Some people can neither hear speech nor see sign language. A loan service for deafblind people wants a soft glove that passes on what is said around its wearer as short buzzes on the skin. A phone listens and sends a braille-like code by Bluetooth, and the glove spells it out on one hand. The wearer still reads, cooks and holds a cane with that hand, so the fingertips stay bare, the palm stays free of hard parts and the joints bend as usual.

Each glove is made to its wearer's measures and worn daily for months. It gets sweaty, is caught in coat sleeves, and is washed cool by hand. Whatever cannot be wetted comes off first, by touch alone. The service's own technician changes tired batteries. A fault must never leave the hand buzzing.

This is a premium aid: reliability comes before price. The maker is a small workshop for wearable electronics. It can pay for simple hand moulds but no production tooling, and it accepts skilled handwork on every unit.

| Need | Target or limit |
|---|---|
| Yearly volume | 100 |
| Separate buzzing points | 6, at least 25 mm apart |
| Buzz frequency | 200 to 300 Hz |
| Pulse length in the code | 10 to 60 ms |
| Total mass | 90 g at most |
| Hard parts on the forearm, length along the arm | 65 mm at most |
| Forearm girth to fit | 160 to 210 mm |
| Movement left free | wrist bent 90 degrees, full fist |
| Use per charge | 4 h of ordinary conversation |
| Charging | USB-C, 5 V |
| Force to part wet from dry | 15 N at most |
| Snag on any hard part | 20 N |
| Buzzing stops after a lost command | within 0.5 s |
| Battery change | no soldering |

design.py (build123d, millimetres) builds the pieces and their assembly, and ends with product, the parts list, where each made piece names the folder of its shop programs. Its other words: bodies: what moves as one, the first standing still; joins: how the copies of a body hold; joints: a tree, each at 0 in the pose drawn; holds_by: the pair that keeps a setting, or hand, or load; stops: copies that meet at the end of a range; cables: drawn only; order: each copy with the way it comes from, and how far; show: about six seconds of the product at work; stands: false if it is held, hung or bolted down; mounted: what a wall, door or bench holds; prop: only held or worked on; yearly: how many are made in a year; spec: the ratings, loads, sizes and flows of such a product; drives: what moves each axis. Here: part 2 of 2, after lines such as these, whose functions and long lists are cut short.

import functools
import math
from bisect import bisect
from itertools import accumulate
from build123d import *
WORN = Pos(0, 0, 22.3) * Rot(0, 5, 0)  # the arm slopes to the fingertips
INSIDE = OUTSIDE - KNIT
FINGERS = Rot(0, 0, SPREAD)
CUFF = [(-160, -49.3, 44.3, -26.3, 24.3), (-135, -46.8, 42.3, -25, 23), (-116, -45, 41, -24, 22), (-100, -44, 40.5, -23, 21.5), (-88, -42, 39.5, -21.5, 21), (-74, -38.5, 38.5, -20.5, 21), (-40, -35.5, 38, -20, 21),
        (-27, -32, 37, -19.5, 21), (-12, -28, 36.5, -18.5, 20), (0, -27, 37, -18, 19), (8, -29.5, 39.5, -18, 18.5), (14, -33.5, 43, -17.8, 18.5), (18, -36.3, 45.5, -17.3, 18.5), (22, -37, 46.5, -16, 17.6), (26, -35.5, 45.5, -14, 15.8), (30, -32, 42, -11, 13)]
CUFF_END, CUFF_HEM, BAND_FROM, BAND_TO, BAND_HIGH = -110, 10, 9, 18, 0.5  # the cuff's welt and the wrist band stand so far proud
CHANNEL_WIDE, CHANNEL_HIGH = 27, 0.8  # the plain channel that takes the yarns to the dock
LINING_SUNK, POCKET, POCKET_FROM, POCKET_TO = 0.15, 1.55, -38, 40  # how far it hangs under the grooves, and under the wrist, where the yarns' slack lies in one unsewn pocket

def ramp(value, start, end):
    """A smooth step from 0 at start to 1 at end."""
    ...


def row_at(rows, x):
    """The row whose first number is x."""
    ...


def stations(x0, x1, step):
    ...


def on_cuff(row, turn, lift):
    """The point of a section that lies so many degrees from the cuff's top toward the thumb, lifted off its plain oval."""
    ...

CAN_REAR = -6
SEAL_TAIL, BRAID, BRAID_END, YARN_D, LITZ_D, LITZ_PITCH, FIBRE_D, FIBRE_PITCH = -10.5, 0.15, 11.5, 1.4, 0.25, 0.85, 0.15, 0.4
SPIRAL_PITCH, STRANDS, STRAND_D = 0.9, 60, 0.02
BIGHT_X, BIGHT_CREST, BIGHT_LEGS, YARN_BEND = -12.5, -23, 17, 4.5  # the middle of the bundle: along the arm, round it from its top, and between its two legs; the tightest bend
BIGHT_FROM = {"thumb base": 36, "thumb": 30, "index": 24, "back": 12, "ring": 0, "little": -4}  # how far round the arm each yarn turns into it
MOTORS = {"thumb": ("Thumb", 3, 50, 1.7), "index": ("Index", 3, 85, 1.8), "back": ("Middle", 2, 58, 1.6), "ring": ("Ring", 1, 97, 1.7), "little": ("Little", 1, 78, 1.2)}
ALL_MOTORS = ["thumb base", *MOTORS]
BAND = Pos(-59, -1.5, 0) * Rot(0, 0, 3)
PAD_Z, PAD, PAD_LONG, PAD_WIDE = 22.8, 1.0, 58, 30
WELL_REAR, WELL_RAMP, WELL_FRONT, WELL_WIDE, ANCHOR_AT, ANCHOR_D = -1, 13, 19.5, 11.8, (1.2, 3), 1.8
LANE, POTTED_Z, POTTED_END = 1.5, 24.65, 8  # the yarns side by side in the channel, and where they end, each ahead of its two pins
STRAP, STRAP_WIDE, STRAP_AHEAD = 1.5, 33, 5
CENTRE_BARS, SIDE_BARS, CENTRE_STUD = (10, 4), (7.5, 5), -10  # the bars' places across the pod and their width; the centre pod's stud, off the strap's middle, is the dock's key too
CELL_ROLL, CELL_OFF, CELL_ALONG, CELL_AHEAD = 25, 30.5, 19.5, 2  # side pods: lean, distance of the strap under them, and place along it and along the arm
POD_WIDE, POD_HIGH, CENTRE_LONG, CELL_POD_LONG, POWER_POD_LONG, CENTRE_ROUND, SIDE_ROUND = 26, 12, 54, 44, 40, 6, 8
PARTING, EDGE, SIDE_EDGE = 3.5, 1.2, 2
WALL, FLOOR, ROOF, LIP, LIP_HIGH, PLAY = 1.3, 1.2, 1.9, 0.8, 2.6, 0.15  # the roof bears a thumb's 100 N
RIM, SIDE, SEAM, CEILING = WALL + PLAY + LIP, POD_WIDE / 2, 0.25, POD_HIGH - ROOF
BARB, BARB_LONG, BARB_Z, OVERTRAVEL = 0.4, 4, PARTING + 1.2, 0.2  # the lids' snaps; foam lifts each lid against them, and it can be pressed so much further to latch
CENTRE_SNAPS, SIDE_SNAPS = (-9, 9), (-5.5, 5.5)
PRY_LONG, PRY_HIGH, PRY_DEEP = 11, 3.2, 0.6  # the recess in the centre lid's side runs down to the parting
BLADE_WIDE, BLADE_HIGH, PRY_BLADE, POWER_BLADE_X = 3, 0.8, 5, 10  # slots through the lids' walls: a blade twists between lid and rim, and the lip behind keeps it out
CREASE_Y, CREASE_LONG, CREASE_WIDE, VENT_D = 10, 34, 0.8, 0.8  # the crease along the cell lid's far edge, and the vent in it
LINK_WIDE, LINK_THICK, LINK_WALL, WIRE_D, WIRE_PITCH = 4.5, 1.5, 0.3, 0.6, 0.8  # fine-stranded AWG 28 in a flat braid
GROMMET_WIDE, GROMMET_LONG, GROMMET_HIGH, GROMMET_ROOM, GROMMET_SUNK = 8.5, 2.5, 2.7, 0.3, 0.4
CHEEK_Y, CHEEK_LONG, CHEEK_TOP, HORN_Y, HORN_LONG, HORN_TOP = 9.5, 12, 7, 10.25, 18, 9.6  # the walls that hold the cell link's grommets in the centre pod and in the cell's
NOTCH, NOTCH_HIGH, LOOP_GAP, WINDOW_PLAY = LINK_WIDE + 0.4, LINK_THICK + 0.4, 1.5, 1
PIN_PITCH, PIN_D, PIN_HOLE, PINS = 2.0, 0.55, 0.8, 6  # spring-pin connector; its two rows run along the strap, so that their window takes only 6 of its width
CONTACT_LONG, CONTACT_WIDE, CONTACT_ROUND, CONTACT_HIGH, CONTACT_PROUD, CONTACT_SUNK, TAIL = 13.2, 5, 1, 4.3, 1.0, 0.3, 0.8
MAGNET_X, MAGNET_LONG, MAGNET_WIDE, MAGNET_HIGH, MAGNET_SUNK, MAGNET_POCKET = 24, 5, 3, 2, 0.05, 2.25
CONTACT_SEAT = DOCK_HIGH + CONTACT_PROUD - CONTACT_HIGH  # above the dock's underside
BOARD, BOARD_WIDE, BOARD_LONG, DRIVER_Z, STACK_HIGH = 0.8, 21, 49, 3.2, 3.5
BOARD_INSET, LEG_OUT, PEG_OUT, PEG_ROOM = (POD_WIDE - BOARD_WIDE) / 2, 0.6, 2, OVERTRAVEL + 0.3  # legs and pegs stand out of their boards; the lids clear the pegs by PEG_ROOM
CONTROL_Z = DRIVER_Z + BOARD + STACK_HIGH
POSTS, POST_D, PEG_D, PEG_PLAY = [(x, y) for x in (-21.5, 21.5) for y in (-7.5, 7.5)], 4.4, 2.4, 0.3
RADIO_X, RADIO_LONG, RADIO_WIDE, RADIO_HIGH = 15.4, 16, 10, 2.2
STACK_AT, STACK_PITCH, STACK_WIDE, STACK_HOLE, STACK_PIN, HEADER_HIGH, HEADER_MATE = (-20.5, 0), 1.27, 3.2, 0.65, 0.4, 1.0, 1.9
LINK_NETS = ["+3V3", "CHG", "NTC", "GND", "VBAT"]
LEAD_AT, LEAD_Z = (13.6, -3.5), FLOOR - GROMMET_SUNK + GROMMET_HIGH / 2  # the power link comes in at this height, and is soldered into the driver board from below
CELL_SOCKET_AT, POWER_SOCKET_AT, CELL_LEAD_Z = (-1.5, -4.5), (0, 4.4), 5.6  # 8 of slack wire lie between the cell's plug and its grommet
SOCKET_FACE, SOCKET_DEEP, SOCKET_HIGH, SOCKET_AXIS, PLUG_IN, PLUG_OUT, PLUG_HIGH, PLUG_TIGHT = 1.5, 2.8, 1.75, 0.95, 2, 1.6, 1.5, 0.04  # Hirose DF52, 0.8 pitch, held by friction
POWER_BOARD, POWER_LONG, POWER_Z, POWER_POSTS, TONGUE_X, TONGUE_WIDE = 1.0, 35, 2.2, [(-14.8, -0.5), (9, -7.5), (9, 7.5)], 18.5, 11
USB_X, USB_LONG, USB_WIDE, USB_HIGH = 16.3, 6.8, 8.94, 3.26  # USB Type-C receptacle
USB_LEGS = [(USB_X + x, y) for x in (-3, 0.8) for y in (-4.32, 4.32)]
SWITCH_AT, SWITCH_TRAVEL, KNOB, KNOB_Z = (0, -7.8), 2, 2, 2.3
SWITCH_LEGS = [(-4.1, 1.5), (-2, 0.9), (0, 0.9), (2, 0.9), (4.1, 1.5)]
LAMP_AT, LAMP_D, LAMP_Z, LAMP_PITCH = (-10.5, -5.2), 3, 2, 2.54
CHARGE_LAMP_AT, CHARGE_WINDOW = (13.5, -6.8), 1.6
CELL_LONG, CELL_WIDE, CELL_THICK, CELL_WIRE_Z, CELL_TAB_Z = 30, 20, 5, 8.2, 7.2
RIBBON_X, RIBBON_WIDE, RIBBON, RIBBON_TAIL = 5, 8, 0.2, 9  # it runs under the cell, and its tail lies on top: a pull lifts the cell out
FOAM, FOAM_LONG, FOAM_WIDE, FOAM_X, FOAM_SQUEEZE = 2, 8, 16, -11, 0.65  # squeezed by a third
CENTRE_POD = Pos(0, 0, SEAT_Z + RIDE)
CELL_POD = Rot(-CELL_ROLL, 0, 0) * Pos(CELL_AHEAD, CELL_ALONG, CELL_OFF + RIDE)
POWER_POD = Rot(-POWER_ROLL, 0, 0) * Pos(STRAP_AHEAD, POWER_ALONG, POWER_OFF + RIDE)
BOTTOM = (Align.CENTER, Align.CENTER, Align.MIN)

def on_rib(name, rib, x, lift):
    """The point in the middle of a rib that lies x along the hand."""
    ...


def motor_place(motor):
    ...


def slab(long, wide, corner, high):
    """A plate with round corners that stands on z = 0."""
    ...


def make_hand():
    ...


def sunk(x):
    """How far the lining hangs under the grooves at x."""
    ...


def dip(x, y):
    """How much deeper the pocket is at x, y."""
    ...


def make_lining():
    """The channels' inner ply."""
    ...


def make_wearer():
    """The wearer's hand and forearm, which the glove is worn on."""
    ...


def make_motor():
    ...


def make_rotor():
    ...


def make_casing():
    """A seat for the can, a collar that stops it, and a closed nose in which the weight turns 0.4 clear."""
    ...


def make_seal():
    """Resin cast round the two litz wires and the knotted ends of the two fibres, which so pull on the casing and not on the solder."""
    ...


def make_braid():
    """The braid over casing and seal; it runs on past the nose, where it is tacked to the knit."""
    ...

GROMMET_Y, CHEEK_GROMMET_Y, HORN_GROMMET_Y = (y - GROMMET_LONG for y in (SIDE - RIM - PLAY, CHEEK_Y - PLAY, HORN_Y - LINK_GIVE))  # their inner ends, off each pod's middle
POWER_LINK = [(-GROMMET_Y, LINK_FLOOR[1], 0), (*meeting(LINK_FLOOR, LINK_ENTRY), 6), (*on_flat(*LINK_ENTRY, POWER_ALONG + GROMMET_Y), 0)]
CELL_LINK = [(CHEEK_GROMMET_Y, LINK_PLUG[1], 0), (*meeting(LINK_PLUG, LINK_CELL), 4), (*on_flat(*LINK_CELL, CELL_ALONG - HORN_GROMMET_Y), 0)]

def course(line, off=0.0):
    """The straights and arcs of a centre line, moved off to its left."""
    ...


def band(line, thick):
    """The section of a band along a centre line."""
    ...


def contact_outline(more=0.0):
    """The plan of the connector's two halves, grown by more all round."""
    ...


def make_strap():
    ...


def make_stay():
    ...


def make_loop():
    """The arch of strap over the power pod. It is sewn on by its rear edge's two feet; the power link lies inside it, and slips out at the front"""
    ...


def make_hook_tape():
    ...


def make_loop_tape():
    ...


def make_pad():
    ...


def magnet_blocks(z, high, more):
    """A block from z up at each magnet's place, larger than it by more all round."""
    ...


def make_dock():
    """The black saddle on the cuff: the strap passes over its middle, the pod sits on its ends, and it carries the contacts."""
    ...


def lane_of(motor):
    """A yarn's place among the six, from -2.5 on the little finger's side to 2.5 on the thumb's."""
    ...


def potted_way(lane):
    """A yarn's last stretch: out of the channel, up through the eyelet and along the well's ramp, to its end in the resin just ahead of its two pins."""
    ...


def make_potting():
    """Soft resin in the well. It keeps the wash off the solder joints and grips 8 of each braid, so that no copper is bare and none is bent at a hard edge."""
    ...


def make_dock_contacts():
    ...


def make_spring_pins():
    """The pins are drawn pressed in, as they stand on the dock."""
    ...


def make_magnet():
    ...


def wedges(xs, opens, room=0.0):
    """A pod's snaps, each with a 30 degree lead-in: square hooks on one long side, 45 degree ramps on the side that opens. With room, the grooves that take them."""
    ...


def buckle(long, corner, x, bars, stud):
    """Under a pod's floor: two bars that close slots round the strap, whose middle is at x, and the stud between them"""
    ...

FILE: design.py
def tray(long, corner, snaps, opens, strap_x, bars, stud=0):
    """A pod's base: a closed floor, the rim, the lip that locates the lid, its barbs, and the strap's buckle."""
    with BuildPart() as part:
        with BuildSketch():
            RectangleRounded(long, POD_WIDE, corner)
        extrude(amount=PARTING)
        fillet(part.edges().group_by(Axis.Z)[0], EDGE)
        chamfer(part.edges().group_by(Axis.Z)[-1], SEAM)
        with BuildSketch(Plane.XY.offset(PARTING)):
            RectangleRounded(long - 2 * (WALL + PLAY), POD_WIDE - 2 * (WALL + PLAY), corner - WALL - PLAY)
        extrude(amount=LIP_HIGH)
        chamfer(part.edges().group_by(Axis.Z)[-1], 0.2)
        add(wedges(snaps, opens))
        with BuildSketch(Plane.XY.offset(FLOOR)):
            RectangleRounded(long - 2 * RIM, POD_WIDE - 2 * RIM, corner - RIM)
        extrude(amount=POD_HIGH, mode=Mode.SUBTRACT)
        add(buckle(long, corner, strap_x, bars, stud))
    return part.part


def cap(long, corner, edge, snaps, opens):
    """A pod's lid, with the grooves for the barbs."""
    with BuildPart() as part:
        with BuildSketch(Plane.XY.offset(POD_HIGH)):
            RectangleRounded(long, POD_WIDE, corner)
        extrude(amount=PARTING + OVERTRAVEL - POD_HIGH)
        fillet(part.edges().group_by(Axis.Z)[-1], edge)
        chamfer(part.edges().group_by(Axis.Z)[0], SEAM)
        with BuildSketch(Plane.XY.offset(PARTING)):
            RectangleRounded(long - 2 * WALL, POD_WIDE - 2 * WALL, corner - WALL)
        extrude(amount=CEILING - PARTING, mode=Mode.SUBTRACT)
        add(wedges(snaps, opens, 0.1), mode=Mode.SUBTRACT)
    return part.part


def notch(x, y, wide, z0, z1, long=6):
    """A gap in a pod's long wall."""
    return Pos(x, y, z0) * Solid.make_box(wide, long, z1 - z0, Plane((-wide / 2, -long / 2, 0)))


def post(at, steps):
    """A stepped post on a pod's floor, as (diameter, top) from below"""
    outline = [(0, FLOOR - 0.2)]
    for d, top in steps:
        outline += [(d / 2, outline[-1][1]), (d / 2, top)]
    r, top = outline.pop()
    return Pos(*at) * Solid.revolve(Plane.XZ * Face(Wire.make_polygon([*outline, (r, top - 0.3), (r - 0.3, top), (0, top)])), 360, Axis.Z)


def hold_downs(posts, z):
    """The lid's tubes, which go over the pegs and press a foam ring onto the board whose top is at z"""
    low = z + FOAM - FOAM_SQUEEZE
    return [Pos(*at, low) * Solid.make_cylinder(POST_D / 2, CEILING - low + 0.1) for at in posts]


def peg_bores(posts, z):
    """The tubes' bores, which run on into the roof where the pegs reach it"""
    return [Pos(*at, z) * Solid.make_cylinder(PEG_D / 2 + PEG_PLAY, PEG_OUT + PEG_ROOM) for at in posts]


def pry():
    """The recess that leads a blade into the slot at the parting; twisted there, it lifts the centre lid off its ramps."""
    recess = Plane.XZ.offset(POD_WIDE / 2 - PRY_DEEP) * Pos(0, PARTING) * slab(PRY_LONG, 2 * PRY_HIGH, 0.8, 1)
    return [recess, notch(0, -SIDE, PRY_BLADE, 0, PARTING + BLADE_HIGH)]


def abutment(x, y, long, top):
    """The lip made thicker, in to y, and higher, where a grommet bears on it"""
    outer = math.copysign(SIDE - WALL - PLAY, y)
    block = notch(x, (y + outer) / 2, long, FLOOR - RIBBON, top, abs(outer - y))
    return block.chamfer(0.3, None, block.edges().group_by(Axis.Z)[-1])


def make_centre_base():
    with BuildPart() as part:
        add(tray(CENTRE_LONG, CENTRE_ROUND, CENTRE_SNAPS, -1, STRAP_AHEAD, CENTRE_BARS, CENTRE_STUD))
        add([post(at, [(POST_D, DRIVER_Z), (PEG_D, CONTROL_Z + BOARD + PEG_OUT)]) for at in POSTS])
        extrude(Pos(STRAP_AHEAD, 0, FLOOR) * contact_outline(1.2), DRIVER_Z - FLOOR - LEG_OUT)  # the collar of the spring pins
        extrude(Pos(STRAP_AHEAD, 0) * contact_outline(PLAY), DRIVER_Z, mode=Mode.SUBTRACT)
        add(magnet_blocks(FLOOR, MAGNET_POCKET + 0.7 - FLOOR, 0.8))  # the magnets' blind pockets
        add(magnet_blocks(0, MAGNET_POCKET, 0.1), mode=Mode.SUBTRACT)
        add(abutment(0, CHEEK_Y, CHEEK_LONG, CHEEK_TOP))
        add(notch(0, SIDE - RIM, NOTCH, CELL_LEAD_Z - NOTCH_HIGH / 2, POD_HIGH), mode=Mode.SUBTRACT)  # the cell link's way out
        add(notch(LEAD_AT[0], -SIDE, NOTCH, LEAD_Z - NOTCH_HIGH / 2, POD_HIGH), mode=Mode.SUBTRACT)  # the power link leaves behind the strap's arch
        add(notch(LEAD_AT[0], -GROMMET_Y - GROMMET_LONG / 2, GROMMET_WIDE + 2 * PLAY, FLOOR - GROMMET_SUNK, FLOOR, GROMMET_LONG + 2 * PLAY), mode=Mode.SUBTRACT)  # its grommet's seat
    return part.part


def make_centre_lid():
    with BuildPart() as part:
        add(cap(CENTRE_LONG, CENTRE_ROUND, EDGE, CENTRE_SNAPS, -1))
        with Locations((RADIO_X, 0, PARTING)):  # room for the radio module
            Box(RADIO_LONG + 1, RADIO_WIDE + 0.8, CONTROL_Z + BOARD + RADIO_HIGH + 0.3 - PARTING, align=BOTTOM, mode=Mode.SUBTRACT)
        add(hold_downs(POSTS, CONTROL_Z + BOARD))
        add(peg_bores(POSTS, CONTROL_Z + BOARD), mode=Mode.SUBTRACT)
        add([notch(0, SIDE, NOTCH, 0, CELL_LEAD_Z + NOTCH_HIGH / 2), *pry()], mode=Mode.SUBTRACT)
        add(notch(LEAD_AT[0], WALL / 2 - SIDE, LINK_WIDE, LEAD_Z + NOTCH_HIGH / 2, PARTING + OVERTRAVEL + SEAM, WALL))  # a tongue closes the base's notch over the power link
    return part.part


def make_spacer():
    """Between the two boards of the centre pod"""
    with BuildPart() as part:
        with BuildSketch():
            Circle(POST_D / 2)
            Circle((PEG_D + PEG_PLAY) / 2, mode=Mode.SUBTRACT)
        extrude(amount=STACK_HIGH)
    return part.part


def make_foam_ring():
    """It grips its peg, and takes up the play of boards and lid"""
    with BuildPart() as part:
        with BuildSketch():
            Circle(POST_D / 2)
            Circle(PEG_D / 2, mode=Mode.SUBTRACT)
        extrude(amount=FOAM)
    return part.part


def make_cell_base():
    with BuildPart() as part:
        add(tray(CELL_POD_LONG, SIDE_ROUND, SIDE_SNAPS, 1, STRAP_AHEAD - CELL_AHEAD, SIDE_BARS))
        with Locations((0, 0, FLOOR)):  # the ends of the cell's bay
            with GridLocations(CELL_LONG + 2.6, 0, 2, 1):
                Box(1.6, 12, 3, align=BOTTOM)
        with Locations((RIBBON_X, 0, FLOOR - RIBBON)):  # the ribbon's bed
            Box(RIBBON_WIDE + 2 * PLAY, POD_WIDE - 2 * RIM, RIBBON, align=BOTTOM, mode=Mode.SUBTRACT)
        add(abutment(-CELL_AHEAD, -HORN_Y, HORN_LONG, HORN_TOP))
        add(notch(-CELL_AHEAD, -SIDE, NOTCH, CELL_WIRE_Z - NOTCH_HIGH / 2, POD_HIGH), mode=Mode.SUBTRACT)
    return part.part


def make_cell_lid():
    with BuildPart() as part:
        add(cap(CELL_POD_LONG, SIDE_ROUND, SIDE_EDGE, SIDE_SNAPS, 1))
        low = FLOOR + CELL_THICK + FOAM - FOAM_SQUEEZE
        with Locations((FOAM_X, 0, low)):  # two ribs press the foam onto the cell
            with GridLocations(FOAM_LONG / 2, 0, 2, 1):
                Box(2, FOAM_WIDE - 2, CEILING - low, align=BOTTOM)
        add([notch(-CELL_AHEAD, -SIDE, NOTCH, 0, CELL_WIRE_Z + NOTCH_HIGH / 2), notch(0, SIDE, BLADE_WIDE, 0, PARTING + BLADE_HIGH)], mode=Mode.SUBTRACT)
        with BuildSketch(Plane.XY.offset(POD_HIGH)):
            with Locations((0, CREASE_Y)):
                SlotOverall(CREASE_LONG, CREASE_WIDE)
        extrude(amount=-CREASE_WIDE / 2, mode=Mode.SUBTRACT)
        with Locations((0, CREASE_Y - VENT_D / 4, POD_HIGH)):
            Hole(VENT_D / 2, ROOF)
    return part.part


def power_openings(z0):
    """Gaps for link, switch, the two lamps and the charging socket, each open toward the parting"""
    top = POWER_Z + POWER_BOARD
    return [notch(0, SIDE, NOTCH, z0, top + SOCKET_AXIS + NOTCH_HIGH / 2), notch(SWITCH_AT[0], -SIDE, KNOB + SWITCH_TRAVEL + 0.8, z0, top + KNOB_Z + KNOB / 2 + 0.3),
            notch(LAMP_AT[0], -SIDE, LAMP_D + 0.6, z0, top + LAMP_Z + LAMP_D / 2 + 0.3), notch(CHARGE_LAMP_AT[0], -SIDE, CHARGE_WINDOW, z0, top + CHARGE_WINDOW),
            notch(POWER_POD_LONG / 2, 0, 6, top - 0.3, top + USB_HIGH + 0.3, USB_WIDE + 0.6)]


def make_power_base():
    with BuildPart() as part:
        add(tray(POWER_POD_LONG, SIDE_ROUND, SIDE_SNAPS, -1, 0, SIDE_BARS))
        add([post(at, [(POST_D, POWER_Z), (PEG_D, POWER_Z + POWER_BOARD + PEG_OUT)]) for at in POWER_POSTS])
        add([notch(0, SIDE, NOTCH, POWER_Z + POWER_BOARD + SOCKET_AXIS - NOTCH_HIGH / 2, POD_HIGH), *power_openings(PARTING)[1:]], mode=Mode.SUBTRACT)
        add(notch(TONGUE_X + 0.3 - 3, 0, 6, POWER_Z, POD_HIGH, TONGUE_WIDE + 0.6), mode=Mode.SUBTRACT)
    return part.part


def make_power_lid():
    with BuildPart() as part:
        add(cap(POWER_POD_LONG, SIDE_ROUND, SIDE_EDGE, SIDE_SNAPS, -1))
        add(hold_downs(POWER_POSTS, POWER_Z + POWER_BOARD))
        add(peg_bores(POWER_POSTS, POWER_Z + POWER_BOARD), mode=Mode.SUBTRACT)
        add([*power_openings(0), notch(POWER_BLADE_X, -SIDE, BLADE_WIDE, 0, PARTING + BLADE_HIGH)], mode=Mode.SUBTRACT)
    return part.part


def bay(x, y, wide):
    """A bay in a board's long edge, for something so wide that reaches in to y."""
    plan = Face.make_rect(wide + 2 * GROMMET_ROOM, 2 * (SIDE - abs(y) + GROMMET_ROOM))
    return Pos(x, math.copysign(SIDE, y)) * plan.fillet_2d(0.6, plan.vertices())


def make_driver_board():
    with BuildPart() as part:
        with BuildSketch():
            RectangleRounded(BOARD_LONG, BOARD_WIDE, CENTRE_ROUND - BOARD_INSET)
            add([bay(0, CHEEK_Y, CHEEK_LONG), bay(LEAD_AT[0], -GROMMET_Y, GROMMET_WIDE)], mode=Mode.SUBTRACT)
            for at, pitch, across, along, d in (((STRAP_AHEAD, 0), PIN_PITCH, 2, PINS, PIN_HOLE), (STACK_AT, STACK_PITCH, 2, PINS, STACK_HOLE), (LEAD_AT, STACK_PITCH, len(LINK_NETS), 1, STACK_HOLE)):
                with Locations(at):
                    with GridLocations(pitch, pitch, across, along):
                        Circle(d / 2, mode=Mode.SUBTRACT)
            with Locations(POSTS):
                Circle((PEG_D + PEG_PLAY) / 2, mode=Mode.SUBTRACT)
        extrude(amount=BOARD)
    return part.part


def make_controller_board():
    with BuildPart() as part:
        with BuildSketch():
            RectangleRounded(BOARD_LONG, BOARD_WIDE, CENTRE_ROUND - BOARD_INSET)
            with Locations(STACK_AT):
                with GridLocations(STACK_PITCH, STACK_PITCH, 2, PINS):
                    Circle(STACK_HOLE / 2, mode=Mode.SUBTRACT)
            with Locations(POSTS):
                Circle((PEG_D + PEG_PLAY) / 2, mode=Mode.SUBTRACT)
        extrude(amount=BOARD)
    return part.part


def make_power_board():
    with BuildPart() as part:
        with BuildSketch() as outline:
            RectangleRounded(POWER_LONG, BOARD_WIDE, SIDE_ROUND - BOARD_INSET)
            Rectangle(TONGUE_X, TONGUE_WIDE, align=(Align.MIN, Align.CENTER))
            fillet([v for v in outline.vertices() if v.X > POWER_LONG / 2 - 1 and abs(abs(v.Y) - TONGUE_WIDE / 2) < 0.01], 0.5)
            add(bay(0, GROMMET_Y, GROMMET_WIDE), mode=Mode.SUBTRACT)
            with Locations(POWER_POSTS):
                Circle((PEG_D + PEG_PLAY) / 2, mode=Mode.SUBTRACT)
            with Locations(USB_LEGS):
                SlotOverall(1.2, 0.6, mode=Mode.SUBTRACT)
            for x, d in SWITCH_LEGS:
                with Locations((SWITCH_AT[0] + x, SWITCH_AT[1])):
                    Circle(d / 2, mode=Mode.SUBTRACT)
            with Locations(LAMP_AT):
                with GridLocations(LAMP_PITCH, 0, 2, 1):
                    Circle(0.45, mode=Mode.SUBTRACT)
        extrude(amount=POWER_BOARD)
    return part.part


def make_stack_socket():
    with BuildPart() as part:
        Box(STACK_WIDE, PINS * STACK_PITCH + 0.4, STACK_HIGH - HEADER_HIGH, align=BOTTOM)
        with Locations((0, 0, -BOARD - LEG_OUT)):
            with GridLocations(STACK_PITCH, STACK_PITCH, 2, PINS):
                Box(STACK_PIN, STACK_PIN, BOARD + LEG_OUT, align=BOTTOM)
        with Locations((0, 0, 0.4)):
            with GridLocations(STACK_PITCH, STACK_PITCH, 2, PINS):
                Box(STACK_PIN, STACK_PIN, STACK_HIGH, align=BOTTOM, mode=Mode.SUBTRACT)
    return part.part


def make_stack_header():
    with BuildPart() as part:
        Box(STACK_WIDE, PINS * STACK_PITCH, HEADER_HIGH, align=BOTTOM)
        with Locations((0, 0, -HEADER_MATE)):
            with GridLocations(STACK_PITCH, STACK_PITCH, 2, PINS):
                Box(STACK_PIN, STACK_PIN, HEADER_MATE + HEADER_HIGH + BOARD + LEG_OUT, align=BOTTOM)
    return part.part


def socket(ways):
    """Hirose DF52 side-entry socket; its mouth faces +y."""
    with BuildPart() as part:
        with Locations((0, SOCKET_FACE, 0)):
            Box(ways * WIRE_PITCH + 2.2, SOCKET_DEEP, SOCKET_HIGH, align=(Align.CENTER, Align.MAX, Align.MIN))
        with Locations((0, SOCKET_FACE, SOCKET_AXIS)):
            Box(ways * WIRE_PITCH + 0.8, PLUG_IN + 0.2, 1, align=(Align.CENTER, Align.MAX, Align.CENTER), mode=Mode.SUBTRACT)
    return part.part


def plug(ways):
    with BuildPart() as part:
        with Locations((0, SOCKET_FACE, SOCKET_AXIS)):
            Box(ways * WIRE_PITCH + 0.8 + PLUG_TIGHT, PLUG_IN, 1, align=(Align.CENTER, Align.MAX, Align.CENTER))
            Box(ways * WIRE_PITCH + 2, PLUG_OUT, PLUG_HIGH, align=(Align.CENTER, Align.MIN, Align.CENTER))
    return part.part


def make_cell_socket():
    return socket(3)


def make_cell_plug():
    return plug(3)


def make_power_socket():
    return socket(len(LINK_NETS))


def make_power_plug():
    return plug(len(LINK_NETS))


def make_usb_socket():
    with BuildPart() as part:
        with BuildSketch(Plane.YZ.offset(USB_X + USB_LONG / 2)) as shell:
            with Locations((0, USB_HIGH / 2)):
                RectangleRounded(USB_WIDE, USB_HIGH, 1.3)
        extrude(amount=-USB_LONG)
        with BuildSketch(Plane.YZ.offset(USB_X + USB_LONG / 2)):  # USB Type-C: mouth 8.34 x 2.56, tongue 6.69 x 0.7
            with Locations((0, USB_HIGH / 2)):
                RectangleRounded(8.34, 2.56, 1.2)
                Rectangle(6.69, 0.7, mode=Mode.SUBTRACT)
        extrude(amount=-6.2, mode=Mode.SUBTRACT)
        with Locations([(x, y, -POWER_BOARD) for x, y in USB_LEGS]):
            Box(0.8, 0.28, POWER_BOARD + 1.4, align=BOTTOM)
    return part.part


def make_switch():
    with BuildPart() as part:
        Box(8.6, 4.4, 4.7, align=BOTTOM)
        with Locations((0, -2.2, KNOB_Z)):
            Box(KNOB + SWITCH_TRAVEL, 1.6, KNOB + 0.1, mode=Mode.SUBTRACT)
        with Locations((0, -0.7, KNOB_Z)):
            Box(KNOB + SWITCH_TRAVEL + 2, 1.5, KNOB + 0.1, mode=Mode.SUBTRACT)
        for x, hole in SWITCH_LEGS:
            with Locations((x, 0, -POWER_BOARD - LEG_OUT)):
                Box(0.4, hole - 0.35, POWER_BOARD + LEG_OUT, align=BOTTOM)
    return part.part


def make_slider():
    with BuildPart() as part:
        with Locations((0, -0.7, KNOB_Z)):
            Box(KNOB + 2, 1.4, KNOB)
            Box(KNOB, 5.5, KNOB, align=(Align.CENTER, Align.MAX, Align.CENTER))
    return part.part


def make_lamp():
    with BuildPart() as part:
        with BuildSketch(Plane.XY.offset(LAMP_Z)):
            Polygon((0, -1.3), (1.9, -1.3), (1.9, -2.3), (LAMP_D / 2, -2.3), (LAMP_D / 2, -6.6), (0, -6.6), align=None)
        revolve(axis=Axis((0, 0, LAMP_Z), (0, 1, 0)))
        fillet(part.edges().filter_by(GeomType.CIRCLE).sort_by(Axis.Y)[0], LAMP_D / 2 - 0.1)
        with GridLocations(LAMP_PITCH, 0, 2, 1):
            with Locations((0, 0, -POWER_BOARD - LEG_OUT)):
                Box(0.5, 0.5, POWER_BOARD + LEG_OUT + LAMP_Z + 0.25, align=BOTTOM)
            with Locations((0, -0.75, LAMP_Z)):
                Box(0.5, 1.5, 0.5)
    return part.part


def make_cell():
    with BuildPart() as part:
        Box(CELL_LONG, CELL_WIDE, CELL_THICK, align=BOTTOM)
        fillet(part.edges().filter_by(Axis.X), 1.2)
        with Locations((CELL_LONG / 2 - 2, 0, CELL_THICK)):  # the protection circuit, folded onto the pouch
            Box(4, 16, 1.6, align=BOTTOM)
    return part.part


def make_ribbon():
    side, top = (CELL_WIDE + RIBBON) / 2, CELL_THICK + RIBBON / 2
    with BuildPart() as part:
        extrude(band([(-CELL_WIDE / 2, -RIBBON / 2, 0), (side, -RIBBON / 2, 1.2), (side, top, 1.2), (side - RIBBON_TAIL, top, 0)], RIBBON), RIBBON_WIDE / 2, dir=(1, 0, 0), both=True)
    return part.part


def make_foam():
    with BuildPart() as part:
        with BuildSketch():
            RectangleRounded(FOAM_LONG, FOAM_WIDE, 1)
        extrude(amount=FOAM)
    return part.part


def make_grommet():
    """Hard TPU, moulded onto the link; the link runs along y from its inner end."""
    with BuildPart() as part:
        with BuildSketch():
            RectangleRounded(GROMMET_WIDE, GROMMET_LONG, 0.3, align=(Align.CENTER, Align.MIN))
        extrude(amount=GROMMET_HIGH / 2, both=True)
        Box(LINK_WIDE, 2 * GROMMET_LONG, LINK_THICK, mode=Mode.SUBTRACT)
    return part.part


def make_cell_link():
    with BuildPart() as part:
        extrude(band(CELL_LINK, LINK_THICK), LINK_WIDE / 2, dir=(1, 0, 0), both=True)
        extrude(band(CELL_LINK, LINK_THICK - 2 * LINK_WALL), LINK_WIDE / 2 - LINK_WALL, dir=(1, 0, 0), both=True, mode=Mode.SUBTRACT)
    return part.part


def power_way():
    """Sections along the power link: inside the strap's arch it sidles from the centre pod's notch to the middle of the power pod."""
    line, straight = Wire(course(POWER_LINK)), SIDE - GROMMET_Y + 2
    spots = [(LEAD_AT[0] + (STRAP_AHEAD - LEAD_AT[0]) * ramp(s, straight, line.length - straight), line @ (s / line.length), line % (s / line.length)) for s in stations(0, line.length, 2)]
    return [Plane((x, p.X, p.Y), x_dir=(1, 0, 0), z_dir=(0, way.X, way.Y)) for x, p, way in spots]


def make_power_link():
    with BuildPart() as part:
        loft([at * Face.make_rect(LINK_WIDE, LINK_THICK) for at in power_way()])
        loft([at * Face.make_rect(LINK_WIDE - 2 * LINK_WALL, LINK_THICK - 2 * LINK_WALL) for at in power_way()], mode=Mode.SUBTRACT)
    return part.part


YARNS = list(enumerate(ALL_MOTORS, 1))
ON_ARM = WORN * BAND
IN_CENTRE, IN_CELL, IN_POWER = ON_ARM * CENTRE_POD, ON_ARM * CELL_POD, ON_ARM * POWER_POD
ON_DRIVER, ON_POWER = IN_CENTRE * Pos(0, 0, DRIVER_Z + BOARD), IN_POWER * Pos(0, 0, POWER_Z + POWER_BOARD)

if __name__ == "__main__":
    motor, rotor, casing, seal, braid = make_motor(), make_rotor(), make_casing(), make_seal(), make_braid()
    magnet, grommet, spacer, ring = make_magnet(), make_grommet(), make_spacer(), make_foam_ring()
    yarns = [WORN * motor_place(m) for m in ALL_MOTORS]
    poles = [IN_CENTRE * Pos(x, 0, z) for z in (MAGNET_SUNK, -MAGNET_SUNK - MAGNET_HIGH) for x in (-MAGNET_X, MAGNET_X)]
    ends = [IN_CENTRE * Pos(0, CHEEK_GROMMET_Y, CELL_LEAD_Z), IN_CELL * Pos(-CELL_AHEAD, -HORN_GROMMET_Y, CELL_WIRE_Z) * Rot(0, 0, 180),
            IN_CENTRE * Pos(LEAD_AT[0], -GROMMET_Y, LEAD_Z) * Rot(0, 0, 180), ON_POWER * Pos(0, GROMMET_Y, SOCKET_AXIS)]
    rings = [IN_CENTRE * Pos(*at, CONTROL_Z + BOARD) for at in POSTS] + [ON_POWER * Pos(*at) for at in POWER_POSTS]
    assembly = Compound(children=[
        WORN * make_hand(),  # Glove hand-1
        WORN * FINGERS * make_lining(),  # Channel lining-1
        WORN * make_wearer(),  # Wearer-1
        *[place * motor for place in yarns],  # Motor
        *[place * rotor for place in yarns],  # Motor rotor
        *[place * casing for place in yarns],  # Motor casing
        *[place * seal for place in yarns],  # Resin seal
        *[place * braid for place in yarns],  # Yarn braid
        ON_ARM * Pos(0, 0, PAD_Z) * make_pad(),  # Backing pad-1
        ON_ARM * Pos(0, 0, PAD_Z + PAD) * make_dock(),  # Dock-1
        IN_CENTRE * Pos(STRAP_AHEAD, 0, CONTACT_PROUD) * make_dock_contacts(),  # Dock contacts-1
        ON_ARM * Pos(0, 0, PAD_Z + PAD) * make_potting(),  # Dock potting-1
        *[place * magnet for place in poles],  # Magnet
        ON_ARM * Pos(STRAP_AHEAD, 0) * make_strap(),  # Strap-1
        ON_ARM * Pos(STRAP_AHEAD, 0) * make_stay(),  # Strap stay-1
        ON_ARM * Pos(STRAP_AHEAD, 0) * make_loop(),  # Strap loop-1
        ON_ARM * Pos(STRAP_AHEAD, 0) * make_loop_tape(),  # Loop tape-1
        ON_ARM * Pos(STRAP_AHEAD, 0) * make_hook_tape(),  # Hook tape-1
        IN_CENTRE * make_centre_base(),  # Centre base-1
        IN_CENTRE * make_centre_lid(),  # Centre lid-1
        IN_CENTRE * Pos(STRAP_AHEAD, 0, CONTACT_PROUD) * make_spring_pins(),  # Spring pins-1
        IN_CENTRE * Pos(0, 0, DRIVER_Z) * make_driver_board(),  # Driver board-1
        IN_CENTRE * Pos(0, 0, CONTROL_Z) * make_controller_board(),  # Controller board-1
        *[ON_DRIVER * Pos(*at) * spacer for at in POSTS],  # Board spacer
        *[place * ring for place in rings],  # Foam ring
        ON_DRIVER * Pos(*STACK_AT) * make_stack_socket(),  # Stack socket-1
        IN_CENTRE * Pos(*STACK_AT, CONTROL_Z - HEADER_HIGH) * make_stack_header(),  # Stack header-1
        ON_DRIVER * Pos(*CELL_SOCKET_AT) * make_cell_socket(),  # Cell socket-1
        ON_DRIVER * Pos(*CELL_SOCKET_AT) * make_cell_plug(),  # Cell plug-1
        IN_CELL * make_cell_base(),  # Cell base-1
        IN_CELL * make_cell_lid(),  # Cell lid-1
        IN_CELL * Pos(0, 0, FLOOR) * make_cell(),  # Cell-1
        IN_CELL * Pos(RIBBON_X, 0, FLOOR) * make_ribbon(),  # Cell ribbon-1
        IN_CELL * Pos(FOAM_X, 0, FLOOR + CELL_THICK) * make_foam(),  # Cell pad-1
        ON_ARM * make_cell_link(),  # Cell link sleeve-1
        IN_POWER * make_power_base(),  # Power base-1
        IN_POWER * make_power_lid(),  # Power lid-1
        IN_POWER * Pos(0, 0, POWER_Z) * make_power_board(),  # Power board-1
        ON_POWER * Pos(*POWER_SOCKET_AT) * make_power_socket(),  # Power socket-1
        ON_POWER * Pos(*POWER_SOCKET_AT) * make_power_plug(),  # Power plug-1
        ON_POWER * make_usb_socket(),  # Charging socket-1
        ON_POWER * Pos(*SWITCH_AT) * make_switch(),  # Power switch-1
        ON_POWER * Pos(SWITCH_AT[0] + SWITCH_TRAVEL / 2, SWITCH_AT[1]) * make_slider(),  # Switch slider-1

        ON_POWER * Pos(*LAMP_AT) * make_lamp(),  # Power lamp-1
        ON_ARM * make_power_link(),  # Power link sleeve-1
        *[place * grommet for place in ends],  # Link grommet
    ])


def spot(place, point):
    return [round(v, 2) for v in (place * Pos(*point)).position]


def heading(place, way):
    return [round(v, 4) for v in (place * Pos(*way)).position - place.position]


def cable(d, finish, place, points):
    points = [Vector(p) for p in points]
    ways = [((points[min(k + 1, len(points) - 1)] - p).normalized() if k < len(points) - 1 else Vector()) + ((p - points[k - 1]).normalized() if k else Vector()) for k, p in enumerate(points)]
    return {"d": d, "finish": finish, "through": [["glove", spot(place, p), heading(place, way.normalized())] for p, way in zip(points, ways)]}


def cuff_arch(x, lift):
    """Points over the back of the cuff at x, and how far round it each lies from y = 0."""
    row = row_at(CUFF, x)
    points = [on_cuff(row, turn, lift) for turn in range(-90, 91, 3)]
    run = [0, *accumulate((b - a).length for a, b in zip(points, points[1:]))]
    top = bisect([p.Y for p in points], 0)
    return points, [s - run[top] + points[top].Y for s in run]


def unrolled(p):
    """A point of the pocket as x and the way round the arm."""
    points, run = cuff_arch(p.X, INSIDE - POCKET / 2)
    k = min(range(len(points) - 1), key=lambda i: (points[i] - p).length)
    return p.X, run[k] + (p - points[k]).dot((points[k + 1] - points[k]).normalized())


def in_pocket(x, s):
    """The point at x and s round the arm, midway between knit and lining; toward the dock it rises into the channel."""
    rise = ramp(x, POCKET_FROM + 14, POCKET_FROM + 5)
    points, run = cuff_arch(x, INSIDE - POCKET / 2 - dip(x, s) * (1 - rise) + CHANNEL_HIGH * rise)
    k = bisect(run, s) - 1
    return points[k] + (points[k + 1] - points[k]) * ((s - run[k]) / (run[k + 1] - run[k]))


def yarn_way(motor):
    """From the casing back along its rib, round the bight in the wrist's pocket, and down the channel to the dock."""
    lane, local = lane_of(motor), lambda x: (motor_place(motor) * Pos(x, 0, 0)).position
    points = [local(SEAL_TAIL)]
    if motor in MOTORS:
        name, rib, *_ = MOTORS[motor]
        points += [on_rib(name, rib - (motor == "thumb") * ramp(x, 34, 20), x, INSIDE - sunk(x) + YARN_D / 2) for x in stations(local(SEAL_TAIL - 3.5).X, BAND_TO + 7, 5)]
    dock = [(BAND * Pos(*p)).position for p in potted_way(lane)]
    (x0, s0), (x1, s1), off, bend = unrolled(points[-1]), unrolled(dock[0]), lane * LANE, YARN_BEND + lane_of(ALL_MOTORS[0]) * LANE
    out, back, crest, entry = BIGHT_X + BIGHT_LEGS / 2 - off, BIGHT_X - BIGHT_LEGS / 2 + off, BIGHT_CREST + off, BIGHT_FROM[motor]
    gather = [(x0 - YARN_BEND, s0, YARN_BEND), (out + 2 * YARN_BEND, entry, YARN_BEND)] * (motor in MOTORS)
    way = Wire(course([(x0, s0, 0), *gather, (out, entry, YARN_BEND), (out, crest, bend - off), (back, crest, bend - off), (back, s1, bend + off), (x1, s1, 0)]))
    flat = [way @ (s / way.length) for s in stations(0, way.length, 2.5)[1:-1]]
    return points + [in_pocket(p.X, p.Y) for p in flat] + dock


def yarn_cables(motor):
    """One haptic yarn: its braid, and its two litz wires and two fibres where they leave it, all inside the resin at motor and dock."""
    lane, local = lane_of(motor), lambda *p: (motor_place(motor) * Pos(*p)).position
    (x, y, z), side, tails = potted_way(lane)[-1], math.copysign(1, lane), PAD_Z + PAD + CONTACT_SEAT - TAIL
    cables = [cable(YARN_D, "black fabric", WORN, yarn_way(motor))]
    for k, way in enumerate((1, -1)):
        cables.append(cable(LITZ_D, "copper", WORN, [local(CAN_REAR, way * LITZ_PITCH / 2, 0), local(SEAL_TAIL, way * LITZ_PITCH / 2, 0)]))
        cables.append(cable(FIBRE_D, "#c8b273 fabric", WORN, [local(CAN_REAR, 0, way * FIBRE_PITCH / 2), local(SEAL_TAIL, 0, way * FIBRE_PITCH / 2)]))
        pin, out = STRAP_AHEAD + way * PIN_PITCH / 2, y - side * k * PIN_PITCH / 3
        cables.append(cable(LITZ_D, "copper", ON_ARM, [(x, y + way * side * LITZ_PITCH / 2, z), ((x + pin) / 2, out, z + 0.1), (pin + PIN_D / 2, y, tails + 0.2)]))
        round_post = [(ANCHOR_AT[0] + (ANCHOR_D + FIBRE_D) / 2 * math.cos(a), side * (ANCHOR_AT[1] + (ANCHOR_D + FIBRE_D) / 2 * math.sin(a)), z - 0.3 - k * FIBRE_D) for a in (-n * math.pi / 3 for n in range(1, 7))]
        cables.append(cable(FIBRE_D, "#c8b273 fabric", ON_ARM, [(x, y, z + way * FIBRE_PITCH / 2), (x - 1.2, y, round_post[0][2]), *round_post]))
    return cables


def dotted(line, off=0.0):
    """Points along a centre line, moved off to its left."""
    return [edge @ f for edge in course(line, off) for f in ((0.5,) if edge.length < 3 else (0.15, 0.5, 0.85))]


def cell_wire(k, finish):
    """From the plug in a slack bow to the grommet, through the link, and in a loop over the cell to its protection circuit."""
    x, back = k * WIRE_PITCH, CELL_SOCKET_AT[1] + SOCKET_FACE + PLUG_OUT
    low, plug_x = DRIVER_Z + BOARD + SOCKET_AXIS, CELL_SOCKET_AT[0] + x
    bow = [(plug_x, back, low), (plug_x, back + 1, low + 0.1), ((plug_x + x) / 2, (back + CHEEK_GROMMET_Y) / 2 + 0.5, CELL_LEAD_Z + 0.7), (x, CHEEK_GROMMET_Y - 0.5, CELL_LEAD_Z)]
    slack = [(-CELL_AHEAD, -HORN_GROMMET_Y, 0), (-CELL_AHEAD, 5, 3.5), (4, 5, 3), (7.5, 0, 3), (CELL_LONG / 2 - 4, 0, 0)]
    over = [(p.X, p.Y, CELL_WIRE_Z + (CELL_TAB_Z - CELL_WIRE_Z) * ramp(p.X, 0, 8)) for p in [*dotted(slack, -x), Vector(CELL_LONG / 2 - 4, -x)]]
    return cable(WIRE_D, finish, ON_ARM, [*((CENTRE_POD * Pos(*p)).position for p in bow), *((x, p.X, p.Y) for p in dotted(CELL_LINK)), *((CELL_POD * Pos(*p)).position for p in over)])


def power_wire(k, finish):
    """Down from its hole in the driver board, through the link, and into the plug."""
    x, pad_x, r = k * WIRE_PITCH, k * STACK_PITCH, DRIVER_Z - FLOOR - WIRE_D / 2
    drop = [(LEAD_AT[0] + pad_x + (x - pad_x) * f / 2, LEAD_AT[1] - r * (1 - math.cos(f * math.pi / 2)), DRIVER_Z - r * math.sin(f * math.pi / 2)) for f in (0, 1 / 3, 2 / 3, 1)]
    plug_end = POWER_POD * Pos(x, POWER_SOCKET_AT[1] + SOCKET_FACE + PLUG_OUT, POWER_Z + POWER_BOARD + SOCKET_AXIS)
    return cable(WIRE_D, finish, ON_ARM, [*((CENTRE_POD * Pos(*p)).position for p in drop), *(at.origin + (x, 0, 0) for at in power_way()), plug_end.position])


def put(*copies, place=None, way=(0, 0, 1), travel=20, **more):
    return {"put": list(copies), **({"from": heading(place, way), "travel": travel} if place else {}), **more}


def yarn_steps(k, motor):
    place = WORN * motor_place(motor)
    return {"group": f"yarn {k}", "steps": [put(f"Motor casing-{k}"), put(f"Motor-{k}", f"Motor rotor-{k}", place=place, way=(-1, 0, 0), travel=16), put(f"Resin seal-{k}", in_place="poured"), put(f"Yarn braid-{k}", in_place="wound")]}


def into_rib(k, motor):
    """A yarn goes in through the cuff, to the middle of the hand, and up into its rib."""
    at = motor_place(motor).position
    inner = Vector(at.X, {"thumb": 52, "index": 22, "little": -40, "thumb base": 25}.get(motor, at.Y), 0)
    route = [at, inner, *[Vector(20, 4 + 0.3 * inner.Y, 0)] * (motor in MOTORS), Vector(-45, 2, 0), Vector(CUFF_END - 20, 2, 0)]
    return {"put": [f"@yarn {k}"], "path": [heading(WORN, b - a) for a, b in zip(route, route[1:])]}


KNITTED = {"material": "fabric", "finish": "#1d1d20 fabric"}  # nylon and covered elastane
ELASTIC = {"material": "fabric", "finish": "#3c3d43 fabric"}
WHITE = {"material": "resin", "finish": "#eeede6 plastic"}
VIBRATION_MOTOR = "coreless vibration motor 3.4 x 12.7, 3 V 90 mA, 16000 rpm"
SLIDE_SWITCH = "slide switch SPDT right-angle OS102011MA1Q, 12 V 0.1 A"

product = {
    "name": "Haptic e-textile glove",
    "yearly": 100,
    "pieces": {
        "Glove hand": {"folder": "glove_hand", **KNITTED},
        "Channel lining": {"folder": "channel_lining", **KNITTED},
        "Wearer": {"bought": "the wearer's hand and forearm", "prop": True, "material": "silicone", "finish": "#d2a283 plastic"},
        "Motor": {"bought": VIBRATION_MOTOR, "material": "steel", "finish": "steel", "grams": 0.7},
        "Motor rotor": {"bought": VIBRATION_MOTOR, "material": "steel", "finish": "blackened steel", "grams": 0.15},  # its weight is tungsten alloy
        "Motor casing": {"folder": "motor_casing", "material": "resin", "finish": "clear"},
        "Resin seal": {"bought": "UV-cured acrylic potting resin", "material": "resin", "finish": "#c9d2e8 plastic", "grams": 0.04},
        "Yarn braid": {"bought": f"round elastane braid, lay 4 mm over the casing and 8 mm elsewhere, on a core spiralled at {SPIRAL_PITCH} pitch with flex litz {STRANDS} x {STRAND_D}", "material": "fabric", "finish": "#2c2c30 fabric", "grams": 0.03},  # braided on by a braiding shop; the rest of its length is among the cables
        "Backing pad": {"folder": "backing_pad", "material": "leather", "finish": "#202022 leather"},
        "Dock": {"folder": "dock", "material": "resin", "finish": "#222226 plastic"},
        "Dock contacts": {"bought": "pad connector, 12 ways at 2.0 pitch, 1 A", "material": "PBT-GF30", "finish": "black plastic", "grams": 0.7},
        "Dock potting": {"bought": "flexible UV-cured acrylic potting resin, Shore A 70", "material": "resin", "finish": "#c9d2e8 plastic", "grams": 0.5},
        "Spring pins": {"bought": "spring-pin connector, 12 ways at 2.0 pitch, 1 A, 0.25 N a pin at 0.7 of stroke", "material": "PBT-GF30", "finish": "black plastic", "grams": 0.5},
        "Magnet": {"bought": "block magnet 5 x 3 x 2, NdFeB N50, epoxy-coated", "material": "steel", "finish": "blackened steel", "grams": 0.225},
        "Strap": {"folder": "strap", **ELASTIC},
        "Strap stay": {"folder": "strap_stay", "material": "fabric", "finish": "#3c3d43 fabric"},  # TPU-coated nylon
        "Strap loop": {"folder": "strap_loop", **ELASTIC},
        "Hook tape": {"bought": "low-profile hook tape 30 mm", "material": "fabric", "finish": "#222226 fabric", "grams": 0.3},
        "Loop tape": {"bought": "low-profile stretch loop tape 30 mm", "material": "fabric", "finish": "#222226 fabric", "grams": 0.7},
        "Centre base": {"folder": "centre_base", **WHITE},
        "Centre lid": {"folder": "centre_lid", **WHITE},
        "Cell base": {"folder": "cell_base", **WHITE},
        "Cell lid": {"folder": "cell_lid", **WHITE},
        "Power base": {"folder": "power_base", **WHITE},
        "Power lid": {"folder": "power_lid", **WHITE},
        "Driver board": {"folder": "driver_board", "material": "FR4", "finish": "green"},
        "Controller board": {"folder": "controller_board", "material": "FR4", "finish": "blue"},
        "Power board": {"folder": "power_board", "material": "FR4", "finish": "green"},
        "Board spacer": {"folder": "board_spacer", **WHITE},
        "Foam ring": {"folder": "foam_ring", "material": "foam", "finish": "dark grey foam"},
        "Stack socket": {"bought": "board-to-board socket 2 x 6, 1.27 pitch, 1 A", "material": "PBT-GF30", "finish": "black plastic", "grams": 0.15},
        "Stack header": {"bought": "pin header 2 x 6, 1.27 pitch, 1 A", "material": "PBT-GF30", "finish": "black plastic", "grams": 0.15},
        "Cell socket": {"bought": "Hirose socket DF52-3S-0.8H, 2 A", "material": "PA6", "finish": "#e8e0c8 plastic", "grams": 0.1},
        "Cell plug": {"bought": "Hirose plug DF52-3P-0.8C, keyed, 2 A", "material": "PA6", "finish": "white plastic", "grams": 0.05},
        "Power socket": {"bought": "Hirose socket DF52-5S-0.8H, 1.5 A", "material": "PA6", "finish": "#e8e0c8 plastic", "grams": 0.1},
        "Power plug": {"bought": "Hirose plug DF52-5P-0.8C, keyed, 1.5 A", "material": "PA6", "finish": "white plastic", "grams": 0.05},
        "Cell": {"bought": "lithium-polymer cell 502030, 3.7 V 250 mAh 5 C, with protection circuit and thermistor", "material": "aluminium", "finish": "aluminium", "grams": 5.5},  # a laminated foil pouch
        "Cell ribbon": {"bought": "polyester pull ribbon 8 mm, one end self-adhesive", "material": "fabric", "finish": "#c0281e fabric", "grams": 0.03},
        "Cell pad": {"folder": "cell_pad", "material": "foam", "finish": "dark grey foam"},
        "Cell link sleeve": {"bought": "flat braided polyester sleeve 4.5 x 1.5", "material": "fabric", "finish": "#1d1d20 fabric", "grams": 0.1},
        "Power link sleeve": {"bought": "flat braided polyester sleeve 4.5 x 1.5", "material": "fabric", "finish": "#1d1d20 fabric", "grams": 0.15},
        "Link grommet": {"folder": "link_grommet", "material": "TPU", "finish": "black rubber"},  # Shore A 95
        "Charging socket": {"bought": "USB Type-C socket USB4125, power only, 5 V 3 A", "material": "steel", "finish": "stainless steel", "grams": 0.6},
        "Power switch": {"bought": SLIDE_SWITCH, "material": "steel", "finish": "steel", "grams": 0.4},
        "Switch slider": {"bought": SLIDE_SWITCH, "material": "acetal (POM)", "finish": "black plastic", "grams": 0.05},
        "Power lamp": {"bought": "red LED 3 mm, 2 V 5 mA, leads bent", "material": "acrylic", "finish": "#ff2a2a plastic", "grams": 0.1},
    },
    # Fingers and wrist bend about 90 degrees as the knit and the yarns' spiralled cores stretch, and strap and links bend too; all that is one body here
    "bodies": {"glove": [], **{f"{m} rotor": [f"Motor rotor-{k}"] for k, m in YARNS}, "slider": ["Switch slider-1"]},
    "joins": [
        ["Channel lining-1", "Glove hand-1", "sew"],
        # Each yarn is tacked at its nose and behind its seal, and slides in its channel from there to the dock
        *[join for k, _ in YARNS for join in ([f"Motor-{k}", f"Motor casing-{k}", "glue"], [f"Resin seal-{k}", f"Motor casing-{k}", "glue"], [f"Yarn braid-{k}", "Glove hand-1", "sew"])],
        ["Backing pad-1", "Glove hand-1", "sew"], ["Dock-1", "Backing pad-1", "sew"], ["Dock contacts-1", "Dock-1", "glue"], ["Dock potting-1", "Dock contacts-1", "glue"],
        *[join for k in (1, 2) for join in ([f"Magnet-{k}", "Centre base-1", "glue"], [f"Magnet-{k + 2}", "Dock-1", "glue"], [f"Magnet-{k}", f"Magnet-{k + 2}", "magnet"])],
        # Hook tape and loop tape grip each other, with some 50 N in shear against the strap's 5 N; they are only drawn touching
        *[[other, "Strap-1", "sew"] for other in ("Strap stay-1", "Strap loop-1", "Hook tape-1", "Loop tape-1")],
        # The strap runs through each pod's two closed slots, and its hole is pressed over the pod's stud
        *[join for pod in ("Centre", "Cell", "Power") for join in ([f"{pod} base-1", "Strap-1", "press"], [f"{pod} lid-1", f"{pod} base-1", "snap"])],
        *[[f"Link grommet-{k}", f"{link} link sleeve-1", "overmould"] for k, link in enumerate(("Cell", "Cell", "Power", "Power"), 1)],
        ["Spring pins-1", "Centre base-1", "glue"],  # a bead of sealant in the collar, which cures before the strap is threaded
        ["Cell ribbon-1", "Cell base-1", "glue"], ["Cell pad-1", "Cell-1", "glue"],  # both are self-adhesive; the cell itself only lies in its bay under the pad
        *[[part, "Driver board-1", "solder"] for part in ("Spring pins-1", "Stack socket-1", "Cell socket-1")], ["Stack header-1", "Controller board-1", "solder"],
        *[[part, "Power board-1", "solder"] for part in ("Power socket-1", "Charging socket-1", "Power switch-1", "Power lamp-1")],
        ["Cell plug-1", "Cell socket-1", "press"], ["Power plug-1", "Power socket-1", "press"],  # friction locks, which part by hand
    ],
    "joints": [
        *[{"name": f"{m} motor", "type": "hinge", "on": "glove", "moves": f"{m} rotor", "at": spot(WORN * motor_place(m), (0, 0, 0)), "axis": heading(WORN * motor_place(m), (1, 0, 0))} for _, m in YARNS],
        {"name": "power", "type": "slide", "on": "glove", "moves": "slider", "at": spot(ON_POWER, (*SWITCH_AT, KNOB_Z)), "axis": heading(ON_POWER, (1, 0, 0)), "range": [-SWITCH_TRAVEL, 0], "holds_by": ["Switch slider-1", "Power switch-1"]},
    ],
    "stops": [{"joint": "power", "at": at, "between": ["Switch slider-1", "Power switch-1"]} for at in (-SWITCH_TRAVEL, 0)],
    # No gearing: 16000 rpm is 267 Hz, at which the weight shakes with 0.25 N. Torques are estimates from 90 mA at 3 V
    "drives": [{"joint": f"{m} motor", "by": [f"Motor-{k}", f"Motor rotor-{k}"], "rated": 0.00005, "peak": 0.0001, "speed": 96000} for k, m in YARNS],
    # Rails. VBUS: USB-C socket, 5 V, 0.125 A to the charger and up to 0.85 A to the converter, which then leaves the cell alone. The green lamp and the CHG line tell that it charges.
    # VBAT: the cell, 3.7 V, good for 1.25 A: 0.58 A with all six motors, 1.12 A at most as they start together. It comes by the cell link (plus, thermistor, minus; 2 A plug),
    # through a resettable fuse on the driver board (holds 0.75 A, trips at 1.5 A), and goes by the power link (1.5 A plug) to the power board. A divider gives it to the controller as LEVEL.
    # +3V3: 2 A step-down converter, enabled by the slide switch: 0.6 A (6 x 3.3 V / 34.3 ohm, and 20 mA for logic and lamp), 1.12 A at the start (18 ohm each), back by the power link to the driver board.
    # Below 3.6 V of the cell it passes that straight on, so the current only falls. +2V5: regulator on the controller board, 15 mA, for radio, inertial sensor and timer.
    # Motors, rated 2.5 to 3.6 V, get 3.2 V 96 mA when fully on: thumb base, thumb, index, back, ring and little on transistors Q1 to Q6 of the driver board, each by two spring pins and the two litz wires of its yarn.
    # A low or open control line leaves its motor off. The controller buzzes a warning at 3.5 V of the cell, and sleeps at 3.3 V.
    # Stop: the switch cuts +3V3, lifting the centre pod parts the contacts, and a timer cuts the motors' common return 0.1 s after the controller last asked for a pulse.
    # Inside a yarn the two litz wires run on unbroken, in a spiral with the strength fibres; there only the braid is drawn
    "cables": [
        *[c for m in ALL_MOTORS for c in yarn_cables(m)],
        *[cell_wire(k, finish) for k, finish in ((-1, "red rubber"), (0, "yellow rubber"), (1, "black rubber"))],
        *[power_wire(k, finish) for k, finish in enumerate(("orange rubber", "green rubber", "yellow rubber", "black rubber", "red rubber"), -2)],
    ],
    "order": [
        put("Glove hand-1"),
        # The harness is finished first: with the dock upside down on the bench the yarns are soldered to its pins, their fibres tied, the well potted and each motor run.
        # The casings then go in through pad and eyelet; here they come in through the cuff
        {"group": "dock", "steps": [put("Dock-1"), put("Dock contacts-1", place=ON_ARM), put("Magnet-3", "Magnet-4", place=ON_ARM), put("Dock potting-1", in_place="poured")]},
        *[step for k, m in YARNS for step in (yarn_steps(k, m), into_rib(k, m))],
        put("Channel lining-1", in_place="opened"),  # it goes in folded, and is opened out and sewn on with the glove inside out
        put("Backing pad-1", place=ON_ARM), put("@dock", place=ON_ARM),
        # The shop finishes the three linked pods on the bench, and threads the sewn strap through them last, each end from the middle outward.
        # The wearer docks the wristband and closes it round the cuff; here it is built up in that place
        put("Strap stay-1", in_place="wound"), put("Strap-1", in_place="wound"), *[put(copy, place=ON_ARM, way=(1, 0, 0), travel=35) for copy in ("Loop tape-1", "Hook tape-1")],
        {"group": "centre", "steps": [put("Centre base-1"), put("Magnet-1", "Magnet-2", place=IN_CENTRE, way=(0, 0, -1))]},
        *[put(pod, along="Strap-1") for pod in ("@centre", "Cell base-1", "Power base-1")],
        # The power link is soldered to the driver board and plugged into the power board on the bench, and goes in and comes out with them; here it is laid first
        {"group": "power link", "steps": [put("Power link sleeve-1"), put("Link grommet-3", "Link grommet-4", in_place="poured")]}, put("@power link", in_place="threaded"),
        put("Strap loop-1", place=ON_ARM, way=(-1, 0, 0), travel=35),
        {"group": "driver", "steps": [put("Driver board-1"), put("Spring pins-1", place=IN_CENTRE, way=(0, 0, -1)), put("Stack socket-1", "Cell socket-1", place=IN_CENTRE)]},
        put("@driver", place=IN_CENTRE), put(*(f"Board spacer-{k}" for k in range(1, 5)), place=IN_CENTRE),
        {"group": "power", "steps": [put("Power board-1"), put("Power socket-1", "Charging socket-1", "Power lamp-1", place=IN_POWER), put("Power switch-1", "Switch slider-1", place=IN_POWER), put("Power plug-1", place=IN_POWER, way=(0, 1, 0))]},
        put("@power", place=IN_POWER), put(*(f"Foam ring-{k}" for k in range(5, 8)), place=IN_POWER),
        put("Cell-1", place=IN_CELL), put("Cell ribbon-1", in_place="wound"), put("Cell pad-1", place=IN_CELL),
        # The cell's link drops into both notches; its plug is then mated on the slack wire
        {"group": "cell link", "steps": [put("Cell link sleeve-1"), put("Link grommet-1", "Link grommet-2", in_place="poured")]}, put("@cell link", place=IN_CENTRE),
        {"put": ["Cell plug-1"], "path": [heading(IN_CENTRE, (0, PLUG_IN + 0.3, 0)), heading(IN_CENTRE, (0, 0, 15))]},
        {"group": "controller", "steps": [put("Controller board-1"), put("Stack header-1", place=IN_CENTRE, way=(0, 0, -1))]}, put("@controller", place=IN_CENTRE),
        put(*(f"Foam ring-{k}" for k in range(1, 5)), place=IN_CENTRE),
        put("Centre lid-1", place=IN_CENTRE), put("Cell lid-1", place=IN_CELL), put("Power lid-1", place=IN_POWER),
        put("Wearer-1", along="Glove hand-1"),
    ],
    "show": [
        {"move": {"power": -SWITCH_TRAVEL}, "seconds": 0.4}, {"move": {"power": 0}, "seconds": 0.4}, {"light": True, "seconds": 0.4},
        *[{"move": {f"{m} motor": 1080}, "seconds": 0.6, "steady": True} for m in ALL_MOTORS],
        {"move": {f"{m} motor": 3240 for m in ALL_MOTORS}, "seconds": 1.2, "steady": True},
    ],
    "stands": False, "mounted": ["Wearer-1"],  # it is worn, and the wearer carries it
    "spec": {"grams": 75, "volts": 3.7, "watts": 2.2, "run_hours": 4,
             "loads": [{"on": f"{pod} base-1", "newtons": 20, "way": heading(place, (0, 1, 0))} for pod, place in (("Cell", IN_CELL), ("Power", IN_POWER))]},  # a sleeve snags a pod
}
